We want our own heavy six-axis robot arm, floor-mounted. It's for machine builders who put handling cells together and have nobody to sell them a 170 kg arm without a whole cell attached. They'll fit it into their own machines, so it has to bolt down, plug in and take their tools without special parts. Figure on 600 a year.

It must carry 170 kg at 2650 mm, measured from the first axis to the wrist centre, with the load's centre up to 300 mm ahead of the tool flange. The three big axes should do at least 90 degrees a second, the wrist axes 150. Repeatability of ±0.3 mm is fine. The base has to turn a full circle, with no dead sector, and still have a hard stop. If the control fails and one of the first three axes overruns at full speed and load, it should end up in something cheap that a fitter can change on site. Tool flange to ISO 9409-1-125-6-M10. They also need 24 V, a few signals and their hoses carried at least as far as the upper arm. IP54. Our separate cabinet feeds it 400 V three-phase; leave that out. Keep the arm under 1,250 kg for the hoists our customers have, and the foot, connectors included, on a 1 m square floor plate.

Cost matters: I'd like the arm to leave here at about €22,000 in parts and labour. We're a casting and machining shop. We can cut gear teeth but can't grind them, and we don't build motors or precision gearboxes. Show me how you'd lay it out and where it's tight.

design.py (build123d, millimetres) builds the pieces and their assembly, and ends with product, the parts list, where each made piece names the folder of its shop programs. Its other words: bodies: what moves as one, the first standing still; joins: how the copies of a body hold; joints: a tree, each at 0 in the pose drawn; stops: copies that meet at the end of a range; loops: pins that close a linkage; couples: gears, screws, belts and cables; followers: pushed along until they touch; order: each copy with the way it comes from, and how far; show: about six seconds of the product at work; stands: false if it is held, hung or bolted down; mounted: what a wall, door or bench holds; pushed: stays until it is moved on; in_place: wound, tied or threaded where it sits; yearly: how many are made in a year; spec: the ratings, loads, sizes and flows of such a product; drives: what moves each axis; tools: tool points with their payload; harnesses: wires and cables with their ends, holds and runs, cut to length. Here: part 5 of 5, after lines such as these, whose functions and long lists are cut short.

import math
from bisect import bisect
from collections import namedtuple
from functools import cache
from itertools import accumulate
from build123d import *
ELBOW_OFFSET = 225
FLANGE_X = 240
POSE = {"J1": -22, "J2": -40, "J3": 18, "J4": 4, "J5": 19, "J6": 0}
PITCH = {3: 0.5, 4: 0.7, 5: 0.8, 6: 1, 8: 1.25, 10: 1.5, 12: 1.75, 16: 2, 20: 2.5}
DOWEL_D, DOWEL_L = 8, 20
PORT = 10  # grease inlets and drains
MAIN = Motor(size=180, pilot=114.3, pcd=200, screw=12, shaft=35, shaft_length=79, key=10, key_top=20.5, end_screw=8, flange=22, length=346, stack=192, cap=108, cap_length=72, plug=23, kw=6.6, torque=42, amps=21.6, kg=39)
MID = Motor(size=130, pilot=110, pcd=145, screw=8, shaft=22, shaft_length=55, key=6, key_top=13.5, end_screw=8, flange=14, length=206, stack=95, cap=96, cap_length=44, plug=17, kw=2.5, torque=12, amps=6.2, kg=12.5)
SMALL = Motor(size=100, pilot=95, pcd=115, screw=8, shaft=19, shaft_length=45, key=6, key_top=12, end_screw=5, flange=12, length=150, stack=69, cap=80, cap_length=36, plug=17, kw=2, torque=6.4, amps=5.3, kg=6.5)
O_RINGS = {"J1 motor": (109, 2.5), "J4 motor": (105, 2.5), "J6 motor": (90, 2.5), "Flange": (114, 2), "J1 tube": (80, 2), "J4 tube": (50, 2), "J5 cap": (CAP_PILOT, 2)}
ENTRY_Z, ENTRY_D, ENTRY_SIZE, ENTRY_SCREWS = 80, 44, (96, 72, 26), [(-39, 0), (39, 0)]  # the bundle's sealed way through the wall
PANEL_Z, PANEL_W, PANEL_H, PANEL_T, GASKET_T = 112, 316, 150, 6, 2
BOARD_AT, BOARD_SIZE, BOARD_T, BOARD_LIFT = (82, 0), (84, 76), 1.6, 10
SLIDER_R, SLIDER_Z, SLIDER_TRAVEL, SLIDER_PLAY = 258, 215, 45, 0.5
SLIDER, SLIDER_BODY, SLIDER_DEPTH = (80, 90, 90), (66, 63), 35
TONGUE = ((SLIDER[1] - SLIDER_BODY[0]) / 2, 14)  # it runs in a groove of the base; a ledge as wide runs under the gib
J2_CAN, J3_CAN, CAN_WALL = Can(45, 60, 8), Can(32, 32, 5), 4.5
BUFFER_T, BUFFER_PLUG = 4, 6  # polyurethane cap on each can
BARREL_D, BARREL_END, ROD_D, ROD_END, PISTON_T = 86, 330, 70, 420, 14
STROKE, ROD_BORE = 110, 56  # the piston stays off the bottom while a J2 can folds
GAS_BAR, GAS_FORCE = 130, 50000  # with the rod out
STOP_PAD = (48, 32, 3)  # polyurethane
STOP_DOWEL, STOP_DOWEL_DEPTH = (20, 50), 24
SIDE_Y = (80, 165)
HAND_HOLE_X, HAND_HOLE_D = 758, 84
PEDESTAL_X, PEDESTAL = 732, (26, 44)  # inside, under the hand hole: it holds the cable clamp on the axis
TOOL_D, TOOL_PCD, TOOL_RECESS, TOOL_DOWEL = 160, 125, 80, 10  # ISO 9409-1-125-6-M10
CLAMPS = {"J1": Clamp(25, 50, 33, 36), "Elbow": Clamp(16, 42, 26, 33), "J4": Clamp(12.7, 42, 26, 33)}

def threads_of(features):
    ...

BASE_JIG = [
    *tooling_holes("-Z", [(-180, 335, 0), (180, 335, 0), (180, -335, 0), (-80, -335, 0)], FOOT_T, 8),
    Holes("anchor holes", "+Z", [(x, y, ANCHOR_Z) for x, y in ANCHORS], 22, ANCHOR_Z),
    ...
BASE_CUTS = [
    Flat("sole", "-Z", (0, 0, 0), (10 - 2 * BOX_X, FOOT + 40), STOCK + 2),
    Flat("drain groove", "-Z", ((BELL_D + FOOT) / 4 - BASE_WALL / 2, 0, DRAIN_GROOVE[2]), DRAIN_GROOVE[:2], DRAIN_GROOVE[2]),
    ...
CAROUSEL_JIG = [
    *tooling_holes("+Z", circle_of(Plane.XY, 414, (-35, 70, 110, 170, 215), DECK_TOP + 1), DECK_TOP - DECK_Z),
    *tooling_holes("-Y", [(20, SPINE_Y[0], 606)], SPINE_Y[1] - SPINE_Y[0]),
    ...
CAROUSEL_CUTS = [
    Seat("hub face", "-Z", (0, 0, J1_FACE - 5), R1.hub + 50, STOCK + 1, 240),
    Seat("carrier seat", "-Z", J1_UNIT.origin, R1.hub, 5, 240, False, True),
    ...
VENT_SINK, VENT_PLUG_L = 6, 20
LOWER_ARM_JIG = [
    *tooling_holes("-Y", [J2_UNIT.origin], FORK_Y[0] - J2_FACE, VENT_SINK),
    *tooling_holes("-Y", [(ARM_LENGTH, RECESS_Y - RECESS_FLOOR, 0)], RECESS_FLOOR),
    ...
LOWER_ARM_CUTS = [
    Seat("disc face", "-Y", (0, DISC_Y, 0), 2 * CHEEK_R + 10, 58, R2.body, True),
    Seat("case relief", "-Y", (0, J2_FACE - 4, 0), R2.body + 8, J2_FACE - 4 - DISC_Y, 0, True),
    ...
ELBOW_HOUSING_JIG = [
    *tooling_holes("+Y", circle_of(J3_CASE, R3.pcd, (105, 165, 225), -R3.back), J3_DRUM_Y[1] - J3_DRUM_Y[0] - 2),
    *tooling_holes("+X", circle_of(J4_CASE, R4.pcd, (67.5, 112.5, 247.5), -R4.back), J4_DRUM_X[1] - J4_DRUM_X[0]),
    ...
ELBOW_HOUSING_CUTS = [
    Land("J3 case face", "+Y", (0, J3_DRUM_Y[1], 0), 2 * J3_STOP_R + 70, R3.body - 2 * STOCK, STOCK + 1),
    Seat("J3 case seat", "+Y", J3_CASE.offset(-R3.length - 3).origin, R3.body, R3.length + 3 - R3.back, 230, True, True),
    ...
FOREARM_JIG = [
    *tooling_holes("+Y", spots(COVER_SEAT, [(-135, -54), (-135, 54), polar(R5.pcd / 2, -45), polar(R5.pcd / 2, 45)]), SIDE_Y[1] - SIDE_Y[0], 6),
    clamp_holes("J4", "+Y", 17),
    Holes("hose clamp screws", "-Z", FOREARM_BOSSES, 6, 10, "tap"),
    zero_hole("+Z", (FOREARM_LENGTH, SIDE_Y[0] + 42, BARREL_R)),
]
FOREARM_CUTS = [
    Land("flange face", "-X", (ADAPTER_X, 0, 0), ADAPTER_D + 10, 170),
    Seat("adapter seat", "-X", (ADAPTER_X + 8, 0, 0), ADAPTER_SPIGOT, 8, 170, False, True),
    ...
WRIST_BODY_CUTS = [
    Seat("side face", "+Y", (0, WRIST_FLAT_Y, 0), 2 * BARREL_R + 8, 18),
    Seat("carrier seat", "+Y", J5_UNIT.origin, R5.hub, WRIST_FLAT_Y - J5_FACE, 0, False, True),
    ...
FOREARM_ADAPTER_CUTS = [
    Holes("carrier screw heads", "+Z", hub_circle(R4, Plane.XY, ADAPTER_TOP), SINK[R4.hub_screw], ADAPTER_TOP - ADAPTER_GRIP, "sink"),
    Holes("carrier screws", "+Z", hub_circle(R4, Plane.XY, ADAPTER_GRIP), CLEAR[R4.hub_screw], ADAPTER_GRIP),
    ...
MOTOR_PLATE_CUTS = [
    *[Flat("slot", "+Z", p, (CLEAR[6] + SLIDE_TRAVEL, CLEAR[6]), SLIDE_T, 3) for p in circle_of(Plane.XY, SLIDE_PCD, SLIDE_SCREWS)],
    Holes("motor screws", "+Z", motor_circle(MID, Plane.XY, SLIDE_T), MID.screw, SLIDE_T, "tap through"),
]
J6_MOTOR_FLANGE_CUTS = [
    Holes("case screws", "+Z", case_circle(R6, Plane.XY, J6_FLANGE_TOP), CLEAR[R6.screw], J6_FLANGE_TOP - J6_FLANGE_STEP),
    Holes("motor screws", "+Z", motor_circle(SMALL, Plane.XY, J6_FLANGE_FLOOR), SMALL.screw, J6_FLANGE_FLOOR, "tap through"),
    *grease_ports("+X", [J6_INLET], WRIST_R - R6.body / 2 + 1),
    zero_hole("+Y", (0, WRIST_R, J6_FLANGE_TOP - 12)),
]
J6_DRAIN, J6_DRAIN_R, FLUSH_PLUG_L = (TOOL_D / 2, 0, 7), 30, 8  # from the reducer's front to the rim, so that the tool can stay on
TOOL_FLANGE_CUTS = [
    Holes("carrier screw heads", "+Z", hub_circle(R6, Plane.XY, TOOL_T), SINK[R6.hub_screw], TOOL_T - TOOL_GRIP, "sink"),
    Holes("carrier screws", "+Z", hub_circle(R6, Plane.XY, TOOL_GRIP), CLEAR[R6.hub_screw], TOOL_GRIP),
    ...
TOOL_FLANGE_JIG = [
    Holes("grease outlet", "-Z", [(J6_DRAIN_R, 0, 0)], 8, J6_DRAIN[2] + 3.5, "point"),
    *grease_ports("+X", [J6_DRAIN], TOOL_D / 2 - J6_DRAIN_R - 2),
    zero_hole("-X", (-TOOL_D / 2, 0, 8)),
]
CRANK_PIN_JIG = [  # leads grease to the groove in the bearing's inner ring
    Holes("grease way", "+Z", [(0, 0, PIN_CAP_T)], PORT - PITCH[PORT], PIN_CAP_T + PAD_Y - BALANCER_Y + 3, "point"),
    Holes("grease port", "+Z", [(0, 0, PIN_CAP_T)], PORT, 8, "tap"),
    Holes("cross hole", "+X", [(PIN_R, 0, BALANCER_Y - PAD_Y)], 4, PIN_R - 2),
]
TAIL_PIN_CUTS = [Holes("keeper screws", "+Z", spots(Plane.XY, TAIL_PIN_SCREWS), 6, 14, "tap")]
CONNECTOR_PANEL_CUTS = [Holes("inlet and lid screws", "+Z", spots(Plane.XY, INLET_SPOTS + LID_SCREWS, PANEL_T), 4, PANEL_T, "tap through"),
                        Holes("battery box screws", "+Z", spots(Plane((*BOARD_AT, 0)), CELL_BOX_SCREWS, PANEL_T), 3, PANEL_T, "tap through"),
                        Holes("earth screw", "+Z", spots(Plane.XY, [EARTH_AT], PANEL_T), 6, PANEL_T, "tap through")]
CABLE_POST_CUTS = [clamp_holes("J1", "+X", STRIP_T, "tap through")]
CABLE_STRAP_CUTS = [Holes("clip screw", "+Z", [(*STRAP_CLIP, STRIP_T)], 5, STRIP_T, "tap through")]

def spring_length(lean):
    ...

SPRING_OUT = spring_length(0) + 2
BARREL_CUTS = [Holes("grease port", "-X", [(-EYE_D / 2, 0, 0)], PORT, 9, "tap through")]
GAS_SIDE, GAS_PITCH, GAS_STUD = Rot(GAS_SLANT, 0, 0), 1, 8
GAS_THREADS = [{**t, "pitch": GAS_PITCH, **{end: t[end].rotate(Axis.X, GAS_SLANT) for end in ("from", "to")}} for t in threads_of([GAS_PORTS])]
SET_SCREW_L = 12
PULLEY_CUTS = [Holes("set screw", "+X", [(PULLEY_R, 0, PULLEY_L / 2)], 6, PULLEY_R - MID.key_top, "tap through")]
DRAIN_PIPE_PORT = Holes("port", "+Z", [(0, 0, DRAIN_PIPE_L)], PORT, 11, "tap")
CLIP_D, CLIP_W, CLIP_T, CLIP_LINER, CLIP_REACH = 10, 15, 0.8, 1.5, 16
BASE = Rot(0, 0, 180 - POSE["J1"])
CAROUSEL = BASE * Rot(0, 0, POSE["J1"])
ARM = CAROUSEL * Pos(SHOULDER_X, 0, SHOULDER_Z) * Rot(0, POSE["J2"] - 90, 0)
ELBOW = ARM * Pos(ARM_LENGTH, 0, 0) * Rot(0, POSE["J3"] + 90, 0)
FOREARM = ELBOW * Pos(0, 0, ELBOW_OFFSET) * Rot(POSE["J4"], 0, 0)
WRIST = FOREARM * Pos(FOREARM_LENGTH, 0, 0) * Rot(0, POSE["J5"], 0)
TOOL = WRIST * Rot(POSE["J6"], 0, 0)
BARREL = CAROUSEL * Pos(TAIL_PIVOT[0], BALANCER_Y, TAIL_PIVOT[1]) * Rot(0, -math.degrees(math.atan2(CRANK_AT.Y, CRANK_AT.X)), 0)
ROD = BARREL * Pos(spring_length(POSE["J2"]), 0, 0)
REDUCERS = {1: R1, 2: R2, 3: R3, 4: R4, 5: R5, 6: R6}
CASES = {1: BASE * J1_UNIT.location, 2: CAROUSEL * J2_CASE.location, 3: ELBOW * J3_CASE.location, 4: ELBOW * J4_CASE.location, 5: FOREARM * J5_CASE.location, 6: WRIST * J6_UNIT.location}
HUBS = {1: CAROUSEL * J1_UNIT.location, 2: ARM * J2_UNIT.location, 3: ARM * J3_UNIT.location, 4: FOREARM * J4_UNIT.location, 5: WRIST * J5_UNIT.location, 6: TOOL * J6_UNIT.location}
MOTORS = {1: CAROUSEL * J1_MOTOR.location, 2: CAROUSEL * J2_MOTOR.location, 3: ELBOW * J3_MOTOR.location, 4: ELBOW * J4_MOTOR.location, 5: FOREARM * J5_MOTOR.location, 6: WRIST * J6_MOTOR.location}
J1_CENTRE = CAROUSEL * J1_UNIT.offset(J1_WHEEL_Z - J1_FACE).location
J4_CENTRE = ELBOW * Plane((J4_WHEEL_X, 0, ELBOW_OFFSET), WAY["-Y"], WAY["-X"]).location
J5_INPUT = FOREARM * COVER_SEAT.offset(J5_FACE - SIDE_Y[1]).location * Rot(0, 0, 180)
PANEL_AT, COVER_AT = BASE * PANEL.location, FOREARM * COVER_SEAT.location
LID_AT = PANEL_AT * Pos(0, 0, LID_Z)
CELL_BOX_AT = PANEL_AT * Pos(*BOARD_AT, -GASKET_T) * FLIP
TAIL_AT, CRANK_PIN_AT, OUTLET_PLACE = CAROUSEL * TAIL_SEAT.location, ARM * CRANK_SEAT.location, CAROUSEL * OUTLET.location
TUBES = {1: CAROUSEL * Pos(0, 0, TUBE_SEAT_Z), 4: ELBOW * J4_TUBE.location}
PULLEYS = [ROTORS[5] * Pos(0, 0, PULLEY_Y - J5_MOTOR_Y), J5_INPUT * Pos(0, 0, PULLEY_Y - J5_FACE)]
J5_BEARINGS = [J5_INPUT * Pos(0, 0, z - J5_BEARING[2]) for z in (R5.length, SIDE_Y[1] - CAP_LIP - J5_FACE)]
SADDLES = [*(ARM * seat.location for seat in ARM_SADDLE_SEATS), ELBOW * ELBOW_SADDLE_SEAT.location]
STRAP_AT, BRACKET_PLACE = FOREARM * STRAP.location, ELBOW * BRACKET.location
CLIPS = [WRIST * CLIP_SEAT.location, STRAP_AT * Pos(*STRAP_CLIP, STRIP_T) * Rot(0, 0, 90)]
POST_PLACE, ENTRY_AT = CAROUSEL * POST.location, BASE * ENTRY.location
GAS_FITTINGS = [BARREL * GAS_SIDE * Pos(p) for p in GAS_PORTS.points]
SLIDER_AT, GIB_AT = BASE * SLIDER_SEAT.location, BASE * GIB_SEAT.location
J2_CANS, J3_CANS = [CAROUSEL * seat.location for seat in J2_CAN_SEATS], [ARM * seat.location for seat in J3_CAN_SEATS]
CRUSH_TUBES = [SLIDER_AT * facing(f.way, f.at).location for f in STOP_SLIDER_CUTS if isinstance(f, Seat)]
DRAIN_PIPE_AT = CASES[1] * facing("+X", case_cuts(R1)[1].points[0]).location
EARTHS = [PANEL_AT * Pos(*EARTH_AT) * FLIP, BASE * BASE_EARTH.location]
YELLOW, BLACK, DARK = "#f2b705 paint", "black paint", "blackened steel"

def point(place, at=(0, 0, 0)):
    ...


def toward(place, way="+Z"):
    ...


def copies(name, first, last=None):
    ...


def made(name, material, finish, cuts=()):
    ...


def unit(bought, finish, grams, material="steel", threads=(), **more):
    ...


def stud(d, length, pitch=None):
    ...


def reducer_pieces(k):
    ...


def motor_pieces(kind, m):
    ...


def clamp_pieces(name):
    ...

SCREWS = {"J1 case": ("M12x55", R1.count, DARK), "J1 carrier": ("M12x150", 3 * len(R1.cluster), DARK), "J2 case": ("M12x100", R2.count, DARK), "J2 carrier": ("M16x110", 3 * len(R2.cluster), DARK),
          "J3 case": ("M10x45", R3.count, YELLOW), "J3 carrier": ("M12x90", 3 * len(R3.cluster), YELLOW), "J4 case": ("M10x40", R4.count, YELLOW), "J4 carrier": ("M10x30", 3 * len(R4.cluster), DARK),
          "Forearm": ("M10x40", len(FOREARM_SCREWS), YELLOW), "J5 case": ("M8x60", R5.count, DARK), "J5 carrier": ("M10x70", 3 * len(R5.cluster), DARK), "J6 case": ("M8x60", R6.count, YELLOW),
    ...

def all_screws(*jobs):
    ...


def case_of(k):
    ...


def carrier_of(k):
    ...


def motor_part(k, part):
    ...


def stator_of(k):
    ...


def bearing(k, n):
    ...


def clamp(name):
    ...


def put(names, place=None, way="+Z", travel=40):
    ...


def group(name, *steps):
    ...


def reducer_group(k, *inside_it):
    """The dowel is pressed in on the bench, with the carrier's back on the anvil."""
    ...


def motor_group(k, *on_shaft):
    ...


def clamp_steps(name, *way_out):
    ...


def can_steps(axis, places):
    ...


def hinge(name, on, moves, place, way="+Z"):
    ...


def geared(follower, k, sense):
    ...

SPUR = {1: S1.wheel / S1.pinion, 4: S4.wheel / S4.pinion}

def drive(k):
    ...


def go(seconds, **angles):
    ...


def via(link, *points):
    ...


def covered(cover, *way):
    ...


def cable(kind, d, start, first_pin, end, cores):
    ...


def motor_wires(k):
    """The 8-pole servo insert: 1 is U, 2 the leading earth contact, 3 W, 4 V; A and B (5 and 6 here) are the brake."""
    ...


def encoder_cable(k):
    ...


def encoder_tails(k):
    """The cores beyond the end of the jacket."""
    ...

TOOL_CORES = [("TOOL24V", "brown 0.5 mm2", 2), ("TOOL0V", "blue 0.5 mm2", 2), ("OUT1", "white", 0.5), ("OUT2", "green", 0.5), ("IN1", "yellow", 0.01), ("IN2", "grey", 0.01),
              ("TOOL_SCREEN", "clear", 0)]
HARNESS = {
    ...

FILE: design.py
    "runs": [
        covered("ties", "power", 205, *via(BASE, (-345, 70, 135)), "base"), covered("ties", "signal", 135, *via(BASE, (-375, 50, 60)), "jackets", 50, "base"),
        covered("sleeve", "battery", 115, "battery box", 155, "jackets"),
        ["earth", 105, "power"], ["frame", 215, *via(BASE, (-310, 120, 115)), "power"],
        covered("braid", "base", 1050, *via(BASE, (-130, 0, 82), (-35, 0, 120), (0, 0, 200), (0, 0, 430)), *via(CAROUSEL, (0, 0, 690), (85, -24, 780), (165, -47, 735)), "post"),
        covered("sleeve", "post", 275, *via(CAROUSEL, (168, -90, 610)), "motor1"), ["post", 400, *via(CAROUSEL, (160, -100, 600), (135, -190, 650)), "encoder1"],
        covered("sleeve", "post", 410, *via(CAROUSEL, (175, -150, 540)), "motor2"), ["post", 460, *via(CAROUSEL, (180, -160, 530)), "encoder2"],
        covered("braid", "post", 720, *via(CAROUSEL, (145, -55, 570), (100, -15, 490), (60, 130, 480), (-20, 240, 458), (-28, 325, 455)), "tail"),
        covered("white conduit 38", "tail", 740, *via(CAROUSEL, (170, 380, 425), (262, 385, 500), (235, 388, 620), (130, 390, 770)), "arm foot", 618, "arm head",
                780, *via(ARM, (1097, 392, 130), (1247, 392, 105), (1387, 380, 10), (1417, 320, -90)), "elbow"),
        covered("braid", "elbow", 230, *via(ELBOW, (55, 20, 305)), "elbow rear"),
        covered("sleeve", "elbow rear", 440, *via(ELBOW, (100, -200, 300), (120, -245, 170)), "motor3"), ["elbow rear", 475, *via(ELBOW, (100, -225, 300), (115, -280, 170)), "encoder3"],
        covered("sleeve", "elbow rear", 390, *via(ELBOW, (20, -280, 290)), "motor4"), ["elbow rear", 400, *via(ELBOW, (70, -150, 325), (-30, -280, 290)), "encoder4"],
        ["elbow rear", 490, *via(ELBOW, (130, -200, 300), (230, -195, 120)), "tool"],
        covered("braid", "elbow", 820, *via(ELBOW, (36, 45, 238), (110, 0, ELBOW_OFFSET), (300, 0, ELBOW_OFFSET)), "forearm"),
        covered("sleeve", "forearm", 100, "motor5"), ["forearm", 130, "encoder5"],
        covered("braid", "forearm", 205, *via(FOREARM, (812, -66, -40)), "mouth", 440, *via(FOREARM, (960, -150, -85), (1080, -155, -35)), "wrist"),
        covered("sleeve", "wrist", 260, *via(WRIST, (104, -118, 30), (55, -102, 76), (0, -98, 55)), "motor6"),
        ["wrist", 280, *via(WRIST, (104, -128, 26), (50, -116, 68), (-28, -98, 50)), "encoder6"],
    ],
    "wires": [["PE", "power.37", "frame.1", "4 mm2 green-yellow"], ["PE", "power.38", "earth.1", "4 mm2 green-yellow"], *[wire for k in MOTORS for wire in motor_wires(k) + encoder_tails(k)]],
    "cables": [*[encoder_cable(k) for k in MOTORS], cable("4x0.14 + 2x0.5 screened torsion robot cable, 340 degrees a metre", 5.3, "signal", 31, "tool", TOOL_CORES)],
}

GAS_SPRING = f"nitrogen gas spring with eyes {ROD_D}/{BARREL_D}, stroke {STROKE}, length {SPRING_OUT:.0f}, {GAS_FORCE} N at {GAS_BAR} bar, two gas ports M10x1"
CABLE_ENTRY = f"flanged cable entry with slit seal and strain relief, for a bundle of {CLAMPS['J1'].bore}, IP65"

product = {
    "name": "Six-axis heavy-payload robot arm, 170 kg at 2650 mm",
    "yearly": 600,
    "pieces": {
        **made("Base", "ductile iron", YELLOW, BASE_JIG + BASE_CUTS),
        **made("Carousel", "ductile iron", YELLOW, CAROUSEL_JIG + CAROUSEL_CUTS),
        **made("Lower arm", "ductile iron", YELLOW, LOWER_ARM_JIG + LOWER_ARM_CUTS),
        **made("Elbow housing", "ductile iron", YELLOW, ELBOW_HOUSING_JIG + ELBOW_HOUSING_CUTS),
        **made("Forearm", "aluminium A356", YELLOW, FOREARM_JIG + FOREARM_CUTS),
        **made("Belt cover", "aluminium A356", YELLOW),
        **made("Wrist body", "ductile iron", YELLOW, WRIST_BODY_CUTS),
        **made("Forearm adapter", "steel C45", YELLOW, FOREARM_ADAPTER_CUTS),
        **made("J6 motor flange", "steel C45", YELLOW, J6_MOTOR_FLANGE_CUTS),
        **made("Motor plate", "steel C45", DARK, MOTOR_PLATE_CUTS),
        **made("Tool flange", "alloy steel 42CrMo4", DARK, TOOL_FLANGE_JIG + TOOL_FLANGE_CUTS),
        **made("J1 pinion", "alloy steel 42CrMo4", "steel"),
        **made("J1 wheel", "alloy steel 42CrMo4", "steel"),
        **made("J4 pinion", "alloy steel 42CrMo4", "steel"),
        **made("J4 wheel", "alloy steel 42CrMo4", "steel"),
        **made("J1 cable tube", "steel C45", DARK),
        **made("J4 cable tube", "steel C45", DARK),
        **made("Crank pin", "alloy steel 42CrMo4", DARK, CRANK_PIN_JIG),
        **made("Tail pin", "alloy steel 42CrMo4", DARK, TAIL_PIN_CUTS),
        **made("Stop block", "steel C45", YELLOW),
        **made("Stop slider", "alloy steel 42CrMo4", DARK),
        **made("Crush tube", "mild steel S235", "zinc steel"),
        **made("J2 crush can", "mild steel S235", YELLOW),
        **made("J3 crush can", "mild steel S235", YELLOW),
        **made("Gib", "steel C45", DARK),
        **made("Bearing cap", "steel C45", DARK),
        **made("Eye spacer", "acetal (POM)", "black plastic"),
        **made("Keeper plate", "mild steel S235", YELLOW),
        **made("Connector panel", "mild steel S235", "zinc steel", CONNECTOR_PANEL_CUTS),
        **made("Panel gasket", "rubber EPDM", "black rubber"),
        **made("Battery lid", "mild steel S235", "zinc steel"),
        **made("Lid gasket", "rubber EPDM", "black rubber"),
        **made("Battery box", "ABS", "black plastic"),
        **made("Box gasket", "rubber EPDM", "black rubber"),
        **made("Cable saddle", "mild steel S235", BLACK),
        **made("Cable post", "mild steel S235", BLACK, CABLE_POST_CUTS),
        **made("Cable strap", "mild steel S235", BLACK, CABLE_STRAP_CUTS),
        **made("Hose bracket", "mild steel S235", BLACK),
        **made("Battery board", "FR4", "green plastic"),
        **{name: piece for k in REDUCERS for name, piece in reducer_pieces(k).items()},
        **motor_pieces("Main", MAIN), **motor_pieces("Wrist", MID), **motor_pieces("Flange", SMALL),
        **{f"{job} screw": {"bought": f"ISO4762 {size}", "finish": finish} for job, (size, _, finish) in SCREWS.items()},
        **{f"J1 {side} ring": unit("thin section bearing 100 x 125 x 13, radial", "ground steel", 155) for side in ("inner", "outer")},
        **{f"J4 {side} ring": unit("thin section bearing 65 x 85 x 10, radial", "ground steel", 65) for side in ("inner", "outer")},
        **{f"J5 {side} ring": {"bought": "BEARING 6005"} for side in ("inner", "outer")},
        "J4 tube seal": unit("rotary shaft seal 50 x 72 x 8, type A, nbr", "black rubber", 37, "rubber NBR"),
        "J5 shaft seal": unit("rotary shaft seal 30 x 47 x 7, type A, nbr", "black rubber", 16, "rubber NBR"),
        "J1 end washer": unit("shaft end washer 45 x 9 x 4", DARK, 48),
        "J4 end washer": unit("shaft end washer 32 x 9 x 4", DARK, 23),
        "Pulley": unit("timing pulley HTD 5M, 40 teeth, 25 mm belt, bore 22, keyway", "aluminium", 205, "aluminium 6061", threads_of(PULLEY_CUTS)),
        "J5 key": unit("parallel key DIN 6885 A 6 x 6 x 25", "steel", 7),
        "Pulley set screw": {"bought": f"ISO4026 M6x{SET_SCREW_L}"},
        "Belt": unit("timing belt round-tooth 5 mm, 25 wide, endless, 700 long, 140 teeth", "black rubber", 65, "rubber", flexible=True),
        "Balancer barrel": unit(GAS_SPRING, "#26262a paint", 6500, threads=threads_of(BARREL_CUTS) + GAS_THREADS),
        "Balancer rod": unit(GAS_SPRING, "#3a3a3e paint", 5200),
        "Charging valve": unit("gas charging and bleed coupling M16x2 with cap, stud M10x1 with seal, 630 bar", "zinc steel", 60, threads=stud(PORT, GAS_STUD, GAS_PITCH)),
        "Pressure gauge": unit("pressure gauge 40 mm, 0 to 250 bar, liquid filled, rear stud M10x1 with seal", "steel", 110, threads=stud(PORT, GAS_STUD, GAS_PITCH)),
        **{f"Eye {side} ring": unit("sealed full complement roller bearing SL04 5008, 40 x 68 x 38, static rating 105 kN", "ground steel", 270) for side in ("inner", "outer")},
        "J1 wave spring": unit("wave spring washer 124 x 117 x 0.8, 6 waves, 4.5 high, 200 N at 2.5", "steel", 8, "spring steel", flexible=True),
        "J4 wave spring": unit("wave spring washer 84 x 79 x 0.6, 6 waves, 3.5 high, 150 N at 2", "steel", 3, "spring steel", flexible=True),
        "J5 wave spring": unit("wave spring washer 46.6 x 39.2 x 0.6, 90 N", "steel", 2, "spring steel", flexible=True),
        "J2 buffer": unit(f"polyurethane push-in buffer cap for a tube {J2_CAN.d} x {CAN_WALL}, head {BUFFER_T} high, 92 Shore A", "black rubber", 10, "rubber"),
        "Stop pad": unit("polyurethane buffer pad {} x {} x {}, 92 Shore A".format(*STOP_PAD), "#d98a0b plastic", 6, "rubber"),
        "Stop dowel": unit("hardened dowel pin {} m6 x {}, steel, ISO 8734".format(*STOP_DOWEL), "ground steel", 122),
        "Cable clip": unit(f"rubber-lined P-clip DIN 3016, {CLIP_D} x {CLIP_W}", BLACK, 9),
        **{piece: entry for name in CLAMPS for piece, entry in clamp_pieces(name).items()},
        "Entry frame": unit(CABLE_ENTRY, "black plastic", 130, "PA6-GF30"),
        "Entry seal": unit(CABLE_ENTRY, "black rubber", 48, "rubber EPDM"),
        "J1 grommet": unit("push-in cable grommet for a 70 mm bore, opening 62", "black plastic", 18, "PA6"),
        "J4 grommet": unit("push-in cable grommet for a 42 mm bore, opening 34", "black plastic", 11, "PA6"),
        "Lead seal": unit("push-in sealing grommet for a 16 mm hole, cables of 5 to 9 mm, IP67", "black rubber", 2, "rubber EPDM"),
        **{f"{name} O ring": {"bought": f"ORING {bore}x{cord}"} for name, (bore, cord) in O_RINGS.items()},
        "Zero mark": unit("self-adhesive index plate 36 x 16", "aluminium", 2, "aluminium"),
        "J6 zero mark": unit("self-adhesive index foil 36 x 14", "aluminium", 0.7, "aluminium"),
        "Core plug": unit("ribbed hole plug for a 52 mm bore", "#f2b705 plastic", 18, "rubber EPDM"),
        "Vent plug": {"bought": f"ISO4026 M{PORT}x{VENT_PLUG_L}", "finish": YELLOW},
        "Hand hole plug": unit("ribbed hole plug for an 84 mm bore", "black rubber", 38, "rubber EPDM"),
        "Grease nipple": unit("grease nipple M10, DIN 71412 A, straight", "zinc steel", 6, threads=stud(PORT, 5.5)),
        "Drain plug": unit("screw plug M10 with collar and sealing coat", DARK, 7, threads=stud(PORT, 8)),
        "Drain pipe": unit("grease line extension M10 x 40, male and female", "zinc steel", 42, threads=stud(PORT, 8) + threads_of([DRAIN_PIPE_PORT])),
        "Flush plug": unit("socket pipe plug DIN 906 M10 with sealing coat", DARK, 4, threads=stud(PORT, FLUSH_PLUG_L)),
        "Earth lock washer": unit("serrated lock washer DIN 6798 A 6.4", "zinc steel", 0.3),
        "Dowel": {"bought": f"ISO2338 {DOWEL_D}x{DOWEL_L}"},
        "Power inlet": unit("heavy-duty bulkhead connector 24 B with two levers, modular insert, 500 V, 12 crimp contacts of 40 A and 24 of 10 A", "grey paint", 420, "aluminium"),
        "Signal inlet": unit("heavy-duty bulkhead connector 24 B with two levers, 42 crimp contacts, gold plated, coded", "grey paint", 380, "aluminium"),
        "Standoff": unit("hexagon standoff M3 x 10, female", "brass", 2, "brass", [{"male": False, "d": 3, "pitch": PITCH[3], "from": [0, 0, 0], "to": [0, 0, BOARD_LIFT]}]),
        "Conduit elbow": unit("flange elbow for a 50 mm conduit, with strain relief", "#2b2b2e plastic", 230, "PA6"),
        "Tool box": unit("junction box with two M23 sockets", "black plastic", 180, "PA6"),
    },
    "bodies": {
        "base": ["Base-1"],
        "carousel": ["Carousel-1", *carrier_of(1), *case_of(2), *stator_of(1), *stator_of(2), "J1 cable tube-1", *copies("J1 outer ring", 2), "Dowel-1", "Tail pin-1", "Keeper plate-1",
                     *copies("Eye spacer", 2), *copies("J2 crush can", 2), *copies("J2 buffer", 2), "Zero mark-1", *copies("Grease nipple", 2), *copies("Drain plug", 2), "Cable post-1", "Conduit elbow-1",
                     "J1 motor O ring-1", "Flange O ring-1", "J1 bore O ring-1", "J1 tube O ring-1", *copies("J1 grommet", 2), "J1 wave spring-1", "Eye inner ring-1", *clamp("J1"),
                     *copies("Main motor screw", 8), *copies("Tube screw", 4), *all_screws("J1 carrier", "J2 case", "Tail pin", "Keeper", "Post", "Conduit elbow", "J2 can thread lock")],
        "lower arm": ["Lower arm-1", *carrier_of(2), *carrier_of(3), "Dowel-2", "Dowel-3", "Crank pin-1", *copies("Eye spacer", 3, 4), *copies("Core plug", 2), *copies("Vent plug", 2), "Zero mark-2",
                      "Eye inner ring-2", "Grease nipple-8", *copies("Cable saddle", 2), *copies("Saddle screw", 4), *copies("J3 crush can", 2),
                      *all_screws("J2 carrier", "J3 carrier", "Crank pin", "J3 can thread lock")],
        "elbow": ["Elbow housing-1", *case_of(3), *case_of(4), *stator_of(3), *stator_of(4), "J4 cable tube-1", "J4 outer ring-1", *copies("Grease nipple", 3, 4),
                  *copies("Stop block", 2), *copies("Stop dowel", 2), *copies("Stop pad", 2), "Flange O ring-2", "J4 motor O ring-1", "J4 tube O ring-1", *copies("J4 grommet", 2),
                  *copies("Drain plug", 3, 4), "Cable saddle-3", *clamp("Elbow"), "Tool box-1", *copies("Main motor screw", 9, 12), *copies("Tube screw", 5, 8), *copies("Saddle screw", 5, 6),
                  "Hose bracket-1", *all_screws("J3 case", "J4 case", "J4 motor", "Tool box", "Stop", "Bracket")],
        "forearm": ["Forearm-1", "Forearm adapter-1", "Belt cover-1", "Motor plate-1", "Belt-1", *carrier_of(4), *case_of(5), *stator_of(5), "Dowel-4", "J4 outer ring-2", "J5 outer ring-2",
                    "J4 wave spring-1", "J4 tube seal-1", "J5 shaft seal-1", "Hand hole plug-1", "Grease nipple-5", "Drain plug-5", "Cable strap-1", "Cable clip-2", "Bearing cap-1", "J5 cap O ring-1",
                    *all_screws("J4 carrier", "Forearm", "J5 case", "J5 motor", "Motor plate", "Cover", "Strap", "Strap clip", "Bearing cap"), *clamp("J4")],
        "wrist": ["Wrist body-1", "J6 motor flange-1", "J6 motor O ring-1", *carrier_of(5), *case_of(6), *stator_of(6), "Dowel-5", "J5 outer ring-1", "J5 wave spring-1", "Grease nipple-6", "Cable clip-1",
                  "J6 zero mark-1", *all_screws("J5 carrier", "J6 case", "J6 motor", "Clip")],
        "flange": ["Tool flange-1", *carrier_of(6), "Dowel-6", "Flush plug-1", *all_screws("J6 carrier")],
        "balancer barrel": ["Balancer barrel-1", "Eye outer ring-1", "Grease nipple-7", "Charging valve-1", "Pressure gauge-1"],
        "balancer rod": ["Balancer rod-1", "Eye outer ring-2"],
        "stop slider": ["Stop slider-1", *copies("Crush tube", 2)],
        "J1 centre gear": ["J1 input gear-1", "J1 wheel-1", *copies("J1 inner ring", 2), *copies("Wheel screw", 6)],
        "J4 centre gear": ["J4 input gear-1", "J4 wheel-1", *copies("J4 inner ring", 2), *copies("Wheel screw", 7, 12)],
        "J5 input shaft": ["J5 input gear-1", "J5 key-1", "Pulley-2", "Pulley set screw-2", *copies("J5 inner ring", 2)],
        "J1 rotor": [motor_part(1, "rotor"), "J1 pinion-1", "J1 end washer-1", "Pinion screw-1"],
        "J2 rotor": [motor_part(2, "rotor"), "J2 input gear-1", "J2 gear screw-1"],
        "J3 rotor": [motor_part(3, "rotor"), "J3 input gear-1", "J3 gear screw-1"],
        "J4 rotor": [motor_part(4, "rotor"), "J4 pinion-1", "J4 end washer-1", "Pinion screw-2"],
        "J5 rotor": [motor_part(5, "rotor"), "Pulley-1", "Pulley set screw-1"],
        "J6 rotor": [motor_part(6, "rotor"), "J6 input gear-1", "J6 gear screw-1"],
    },
    "joins": [
        *[[f"J{k} inner ring-{n}", f"J{k} input gear-1", "press"] for k in (1, 4, 5) for n in (1, 2)],
        ["J4 tube seal-1", "Forearm adapter-1", "press"], ["J5 shaft seal-1", "Bearing cap-1", "press"],
        *[[f"J{k} grommet-{n}", f"J{k} cable tube-1", "press"] for k in (1, 4) for n in (1, 2)],
        ["Eye outer ring-1", "Balancer barrel-1", "press"], ["Eye outer ring-2", "Balancer rod-1", "press"],
        *[[f"Dowel-{k}", f"J{k} carrier-1", "press"] for k in REDUCERS],
        *[[dowel, "Elbow housing-1", "press"] for dowel in copies("Stop dowel", 2)],
        *[[plug, "Lower arm-1", "press"] for plug in copies("Core plug", 2)],
        ["J5 key-1", "J5 input gear-1", "press"], ["Hand hole plug-1", "Forearm-1", "press"], ["Lead seal-1", "Battery box-1", "press"],
        ["Zero mark-1", "Carousel-1", "glue"], ["Zero mark-2", "Lower arm-1", "glue"], ["J6 zero mark-1", "J6 reducer case-1", "glue"],
        *[[pad, seat, "glue"] for pad, seat in zip(copies("Stop pad", 2), copies("Stop block", 2))],
        *[[cap, can, "press"] for cap, can in zip(copies("J2 buffer", 2), copies("J2 crush can", 2))],
        *[[tube, "Stop slider-1", "glue"] for tube in copies("Crush tube", 2)],
    ],

    "joints": [
        hinge("J1", "base", "carousel", CASES[1]),
        hinge("J2", "carousel", "lower arm", CASES[2]),
        hinge("J3", "lower arm", "elbow", CASES[3]),
        hinge("J4", "elbow", "forearm", CASES[4]),
        hinge("J5", "forearm", "wrist", CASES[5], "-Z"),
        hinge("J6", "wrist", "flange", CASES[6]),
        hinge("J1 centre gear", "carousel", "J1 centre gear", J1_CENTRE),
        hinge("J4 centre gear", "elbow", "J4 centre gear", J4_CENTRE, "-Z"),
        hinge("J5 input shaft", "forearm", "J5 input shaft", J5_BEARINGS[1]),
        *[hinge(f"J{k} rotor", link, f"J{k} rotor", MOTORS[k]) for k, link in zip(MOTORS, ("carousel", "carousel", "elbow", "elbow", "forearm", "wrist"))],
        {**hinge("balancer swing", "carousel", "balancer barrel", BARREL, "+Y"), "range": [-4, 19]},
        {"name": "balancer stroke", "type": "slide", "on": "balancer barrel", "moves": "balancer rod", "at": point(BARREL, (BARREL_END, 0, 0)), "axis": toward(BARREL, "+X"),
         "range": [SPRING_OUT - STROKE - spring_length(POSE["J2"]), SPRING_OUT - spring_length(POSE["J2"])]},
        {"name": "J1 stop", "type": "slide", "on": "base", "moves": "stop slider", "at": point(SLIDER_AT, (0, 0, SLIDER_DEPTH / 2)), "axis": toward(SLIDER_AT, "+X"),
         "range": [-SLIDER_TRAVEL, SLIDER_TRAVEL]},
    ],
    "stops": [{"joint": "J1 stop", "at": side * SLIDER_TRAVEL, "between": [tube, "Base-1"]} for side, tube in zip((-1, 1), copies("Crush tube", 2))],
    "followers": [{"joint": "J1 stop", "between": ["Stop slider-1", "Carousel-1"], "pushed": True}],
    "loops": [{"between": ["balancer rod", "lower arm"], "at": point(ROD), "axis": toward(ROD, "+Y")}],
    "couples": [
        geared("J1 centre gear", 1, 1), geared("J2 rotor", 2, 1), geared("J3 rotor", 3, -1), geared("J4 centre gear", 4, 1), geared("J5 input shaft", 5, 1), geared("J6 rotor", 6, 1),
        {"follows": "J1 rotor", "drive": "J1 centre gear", "ratio": SPUR[1], "between": ["J1 pinion-1", "J1 wheel-1"]},
        {"follows": "J4 rotor", "drive": "J4 centre gear", "ratio": -SPUR[4], "between": ["J4 pinion-1", "J4 wheel-1"]},
        {"follows": "J5 rotor", "drive": "J5 input shaft", "between": ["Pulley-1", "Pulley-2"], "belt": "Belt-1"},
    ],
    "drives": [drive(k) for k in REDUCERS],
    "tools": [{"on": "Tool flange-1", "at": point(TOOL, (FLANGE_X, 0, 0)), "payload_kg": 170}],
    "harnesses": [HARNESS],
    "order": [
        # Base and J1, on a stand that leaves the sole open
        put("Base-1"),
        {"put": ["Entry frame-1", "Entry seal-1"], "path": [toward(BASE, (-60, 0, PANEL_Z - ENTRY_Z)), toward(BASE, (-140, 0, 0))]}, put(all_screws("Entry"), ENTRY_AT, travel=170),
        put("Earth lock washer-2", EARTHS[1], travel=170), put("Earth screw-2", EARTHS[1], travel=170),
        group("stop slider", put("Stop slider-1"), *(put(tube, place) for tube, place in zip(copies("Crush tube", 2), CRUSH_TUBES))),
        {"put": ["@stop slider"], "path": [toward(SLIDER_AT, (0, TONGUE[0], 0)), toward(SLIDER_AT, (0, 0, 100))]}, put("Gib-1", GIB_AT, travel=70), put(all_screws("Gib"), GIB_AT, travel=60),
        reducer_group(1, "J1 bore O ring-1"), put("@J1 reducer", CASES[1], travel=120), put(all_screws("J1 case"), CASES[1], travel=90),
        put("Drain pipe-1", DRAIN_PIPE_AT, travel=60), put("Drain plug-6", DRAIN_PIPE_AT),
        group("J1 centre gear", put("J1 input gear-1"), put("J1 wheel-1", J1_CENTRE, travel=60), put(copies("Wheel screw", 6), J1_CENTRE, travel=60),
              put(bearing(1, 1), J1_CENTRE, "-Z"), put(bearing(1, 2), J1_CENTRE)),
        put("@J1 centre gear", J1_CENTRE, travel=120), put("J1 wave spring-1", J1_CENTRE),
        put("Carousel-1", CAROUSEL, travel=150), put(all_screws("J1 carrier"), CAROUSEL, "-Z", 170),
        put("J1 tube O ring-1", CAROUSEL), put("J1 cable tube-1", CAROUSEL, travel=260), put(copies("Tube screw", 4), CAROUSEL), put("J1 grommet-1", CAROUSEL), put("J1 grommet-2", CAROUSEL, "-Z"),
        put(["Grease nipple-1", "Drain plug-1"], CAROUSEL, travel=22), put("Zero mark-1", CAROUSEL, "+X"),
        *can_steps("J2", J2_CANS), *(put(cap, can) for cap, can in zip(copies("J2 buffer", 2), J2_CANS)),
        # Shoulder
        reducer_group(2),
        group("lower arm", put("Lower arm-1"), put(copies("Core plug", 2), ARM), put(copies("Cable saddle", 2) + copies("Vent plug", 2), ARM, "+Y"), put(copies("Saddle screw", 4), ARM, "+Y"),
              *can_steps("J3", J3_CANS), put("Zero mark-2", ARM, "-Z"), put("@J2 reducer", ARM, "-Y", 140), put(all_screws("J2 carrier"), ARM, "-Y", 140)),
        put("@lower arm", CAROUSEL, "+Y", 320), put(all_screws("J2 case"), CAROUSEL, "-Y", 120), put(["Grease nipple-2", "Drain plug-2"], CAROUSEL, "-Y"),
        put("Cable post-1", CAROUSEL, "-Y"), put(all_screws("Post"), CAROUSEL), *clamp_steps("J1"),
        put("J1 motor O ring-1", MOTORS[1], "-Z"), put("Flange O ring-1", MOTORS[2], "-Z"),
        motor_group(1, "J1 pinion-1", "J1 end washer-1", "Pinion screw-1"), put("@J1 motor", MOTORS[1], "-Z", 130), put(copies("Main motor screw", 4), MOTORS[1], "-Z", 60),
        motor_group(2, "J2 input gear-1", "J2 gear screw-1"), put("@J2 motor", MOTORS[2], "-Z", 160), put(copies("Main motor screw", 5, 8), MOTORS[2], "-Z", 60),
        # Balancer: it is pinned empty, and charged through its valve last of all
        group("balancer", put(["Balancer barrel-1", "Balancer rod-1"]), *(put([f"Eye inner ring-{n}", f"Eye outer ring-{n}"], BARREL, "+Y", 60) for n in (1, 2)),
              put("Grease nipple-7", BARREL, "-X")),
        {"put": ["@balancer"], "path": [toward(CAROUSEL, (-60, 0, 0)), toward(CAROUSEL, (-700, 0, -190))]},
        put(copies("Eye spacer", 2), CAROUSEL, travel=140), put(copies("Eye spacer", 3, 4), ARM, "-X", 220),
        put("Crank pin-1", CRANK_PIN_AT, travel=190), put([*all_screws("Crank pin"), "Grease nipple-8"], CRANK_PIN_AT),
        group("tail pin", put("Tail pin-1"), put("Keeper plate-1", TAIL_AT), put(all_screws("Tail pin"), TAIL_AT)),
        put("@tail pin", TAIL_AT, travel=190), put(all_screws("Keeper"), TAIL_AT), put("Charging valve-1", GAS_FITTINGS[0]), put("Pressure gauge-1", GAS_FITTINGS[1]),
        put("Conduit elbow-1", OUTLET_PLACE), put(all_screws("Conduit elbow"), OUTLET_PLACE, travel=80),
        # Elbow and J4
        reducer_group(3),
        group("elbow", put("Elbow housing-1"), put("@J3 reducer", CASES[3], travel=90), put(all_screws("J3 case"), CASES[3], travel=70),
              put(copies("Stop dowel", 2), CASES[3]), put(copies("Stop block", 2), CASES[3]), put(all_screws("Stop"), CASES[3], travel=70), put(copies("Stop pad", 2), CASES[3]),
              put(["Grease nipple-3", "Drain plug-3"], ELBOW, "-Y"), put(["Grease nipple-4", "Drain plug-4"], ELBOW, "-X", 20), *clamp_steps("Elbow"),
              put("Cable saddle-3", SADDLES[2]), put(copies("Saddle screw", 5, 6), SADDLES[2]), put("Tool box-1", ELBOW, "+X"), put(all_screws("Tool box"), ELBOW, "+X", 70)),
        put("@elbow", ARM, "-Y", 80), put(all_screws("J3 carrier"), ARM, "+Y", 150),
        put("Flange O ring-2", MOTORS[3], "-Z"), put("J4 motor O ring-1", MOTORS[4], "-Z"),
        motor_group(3, "J3 input gear-1", "J3 gear screw-1"), put("@J3 motor", MOTORS[3], "-Z", 190), put(copies("Main motor screw", 9, 12), MOTORS[3], "-Z", 60),
        group("J4 centre gear", put("J4 input gear-1"), put("J4 wheel-1", J4_CENTRE, travel=60), put(copies("Wheel screw", 7, 12), J4_CENTRE, travel=60), put(bearing(4, 1), J4_CENTRE)),
        put("@J4 centre gear", CASES[4], travel=120),
        reducer_group(4), put("@J4 reducer", CASES[4], travel=120), put(all_screws("J4 case"), CASES[4], travel=70), put(bearing(4, 2), HUBS[4]),
        put("J4 wave spring-1", HUBS[4]), put("Forearm adapter-1", HUBS[4]), put(all_screws("J4 carrier"), HUBS[4], travel=60), put("J4 tube seal-1", HUBS[4]),
        put("J4 tube O ring-1", TUBES[4]), put("J4 cable tube-1", TUBES[4], travel=210), put(copies("Tube screw", 5, 8), TUBES[4]), put("J4 grommet-1", TUBES[4]), put("J4 grommet-2", TUBES[4], "-Z"),
        motor_group(4, "J4 pinion-1", "J4 end washer-1", "Pinion screw-2"), put("@J4 motor", MOTORS[4], "-Z", 100), put(all_screws("J4 motor"), MOTORS[4], "-Z", 50),
        put("Hose bracket-1", BRACKET_PLACE), put(all_screws("Bracket"), BRACKET_PLACE),
        # Forearm and wrist
        put("Forearm-1", HUBS[4]), *clamp_steps("J4", toward(FOREARM, (HAND_HOLE_X - PEDESTAL_X, 0, 0)), toward(FOREARM, (0, SIDE_Y[1], 0))),
        *[{"put": copies("Forearm screw", first, first + 7), "path": [toward(FOREARM, (60, 0, 0)), toward(FOREARM, (0, 0, z))]} for first, z in ((1, 200), (9, -200))],
        reducer_group(5),
        group("wrist", put("Wrist body-1"), put("@J5 reducer", WRIST, "+Y", 60), put(all_screws("J5 carrier"), WRIST, "+Y", 100)),
        put("@wrist", FOREARM, "-Y", 150), put(all_screws("J5 case"), FOREARM, "+Y", 90), put(["Grease nipple-5", "Drain plug-5"], FOREARM, "+Y"),
        group("J5 input shaft", put("J5 input gear-1"), put(bearing(5, 2), COVER_AT, travel=60), put("Bearing cap-1", COVER_AT, travel=70),
              put("J5 shaft seal-1", COVER_AT, "-Z", 90), put(bearing(5, 1), COVER_AT, "-Z", 80)),
        put("J5 wave spring-1", COVER_AT, travel=60), put("J5 cap O ring-1", COVER_AT), put("@J5 input shaft", COVER_AT, travel=110), put(all_screws("Bearing cap"), COVER_AT),
        group("J6 motor", put([*stator_of(6), motor_part(6, "rotor")]), put("J6 input gear-1", MOTORS[6], travel=70), put("J6 gear screw-1", MOTORS[6], travel=70),
              put("J6 motor O ring-1", MOTORS[6], travel=110), put("J6 motor flange-1", MOTORS[6], travel=110), put(all_screws("J6 motor"), MOTORS[6], "-Z", 50)),
        put("@J6 motor", MOTORS[6], travel=230),
        reducer_group(6), put("@J6 reducer", CASES[6], travel=90), put(all_screws("J6 case"), CASES[6], travel=100), put("J6 zero mark-1", CASES[6], "+X"),
        put("Tool flange-1", HUBS[6]), put(all_screws("J6 carrier"), HUBS[6], travel=60), put("Flush plug-1", HUBS[6], "+X"), put("Grease nipple-6", MOTORS[6], "+X"),
        put("Motor plate-1", MOTORS[5]), put(all_screws("Motor plate"), MOTORS[5], travel=50),
        put([*stator_of(5), motor_part(5, "rotor")], MOTORS[5], "-Z", 330), put(all_screws("J5 motor"), MOTORS[5], "-Z", 50),
        put("Cable strap-1", STRAP_AT), put(all_screws("Strap"), STRAP_AT), put("Cable clip-2", CLIPS[1]), put(all_screws("Strap clip"), CLIPS[1]),
        put("Cable clip-1", CLIPS[0]), put(all_screws("Clip"), CLIPS[0]),
        put("J5 key-1", J5_INPUT, "+X", 15),
        group("belt drive", put(copies("Pulley", 2)), {"put": ["Belt-1"], "in_place": "wound"}),  # the endless belt is looped over the loose pulleys
        put("@belt drive", COVER_AT, travel=60), put("Pulley set screw-1", PULLEYS[0], "+X", 25), put("Pulley set screw-2", PULLEYS[1], "+X", 25),
        put("Belt cover-1", COVER_AT, travel=60), put(all_screws("Cover"), COVER_AT, travel=60),
        # Connector panel, after the harness
        group("panel", put("Connector panel-1"), put(["Power inlet-1", "Signal inlet-1"], PANEL_AT), put(all_screws("Inlet"), PANEL_AT),
              put("Earth lock washer-1", PANEL_AT, "-Z"), put("Earth screw-1", PANEL_AT, "-Z"),
              put("Box gasket-1", CELL_BOX_AT), put("Battery box-1", CELL_BOX_AT), put(all_screws("Battery box"), CELL_BOX_AT), put("Lead seal-1", CELL_BOX_AT)),
        put("Panel gasket-1", PANEL_AT), put("@panel", PANEL_AT, travel=60), put(all_screws("Panel"), PANEL_AT),
        group("battery lid", put("Battery lid-1"), put(copies("Standoff", 4), LID_AT, "-Z"), put(all_screws("Standoff"), LID_AT), put("Battery board-1", LID_AT, "-Z"), put(all_screws("Board"), LID_AT, "-Z")),
        put("Lid gasket-1", LID_AT), put("@battery lid", LID_AT, travel=60), put(all_screws("Lid"), LID_AT), put("Hand hole plug-1", COVER_AT),
    ],
    "show": [go(1.6, J1=-40, J2=35, J3=5, J4=0, J5=50, J6=0), go(0.8, J2=5, J3=5, J5=80), go(1.6, J1=70, J2=15, J3=-15, J4=90, J5=45, J6=180),
             go(1.1, J2=42, J3=-5, J4=0, J5=53, J6=90), go(1.6, **POSE)],
    "stands": False,
    "mounted": ["Base-1"],
    # Motors, plugs, gear chambers and the connector box are sealed. The cable tubes, the bell of the base and the forearm hold only unbroken, covered cables, and drain.
    "spec": {"grams": 1100000, "volts": 400, "ip": 54, "mates": [["Tool flange-1", f"PCD {TOOL_PCD}"]]},
}
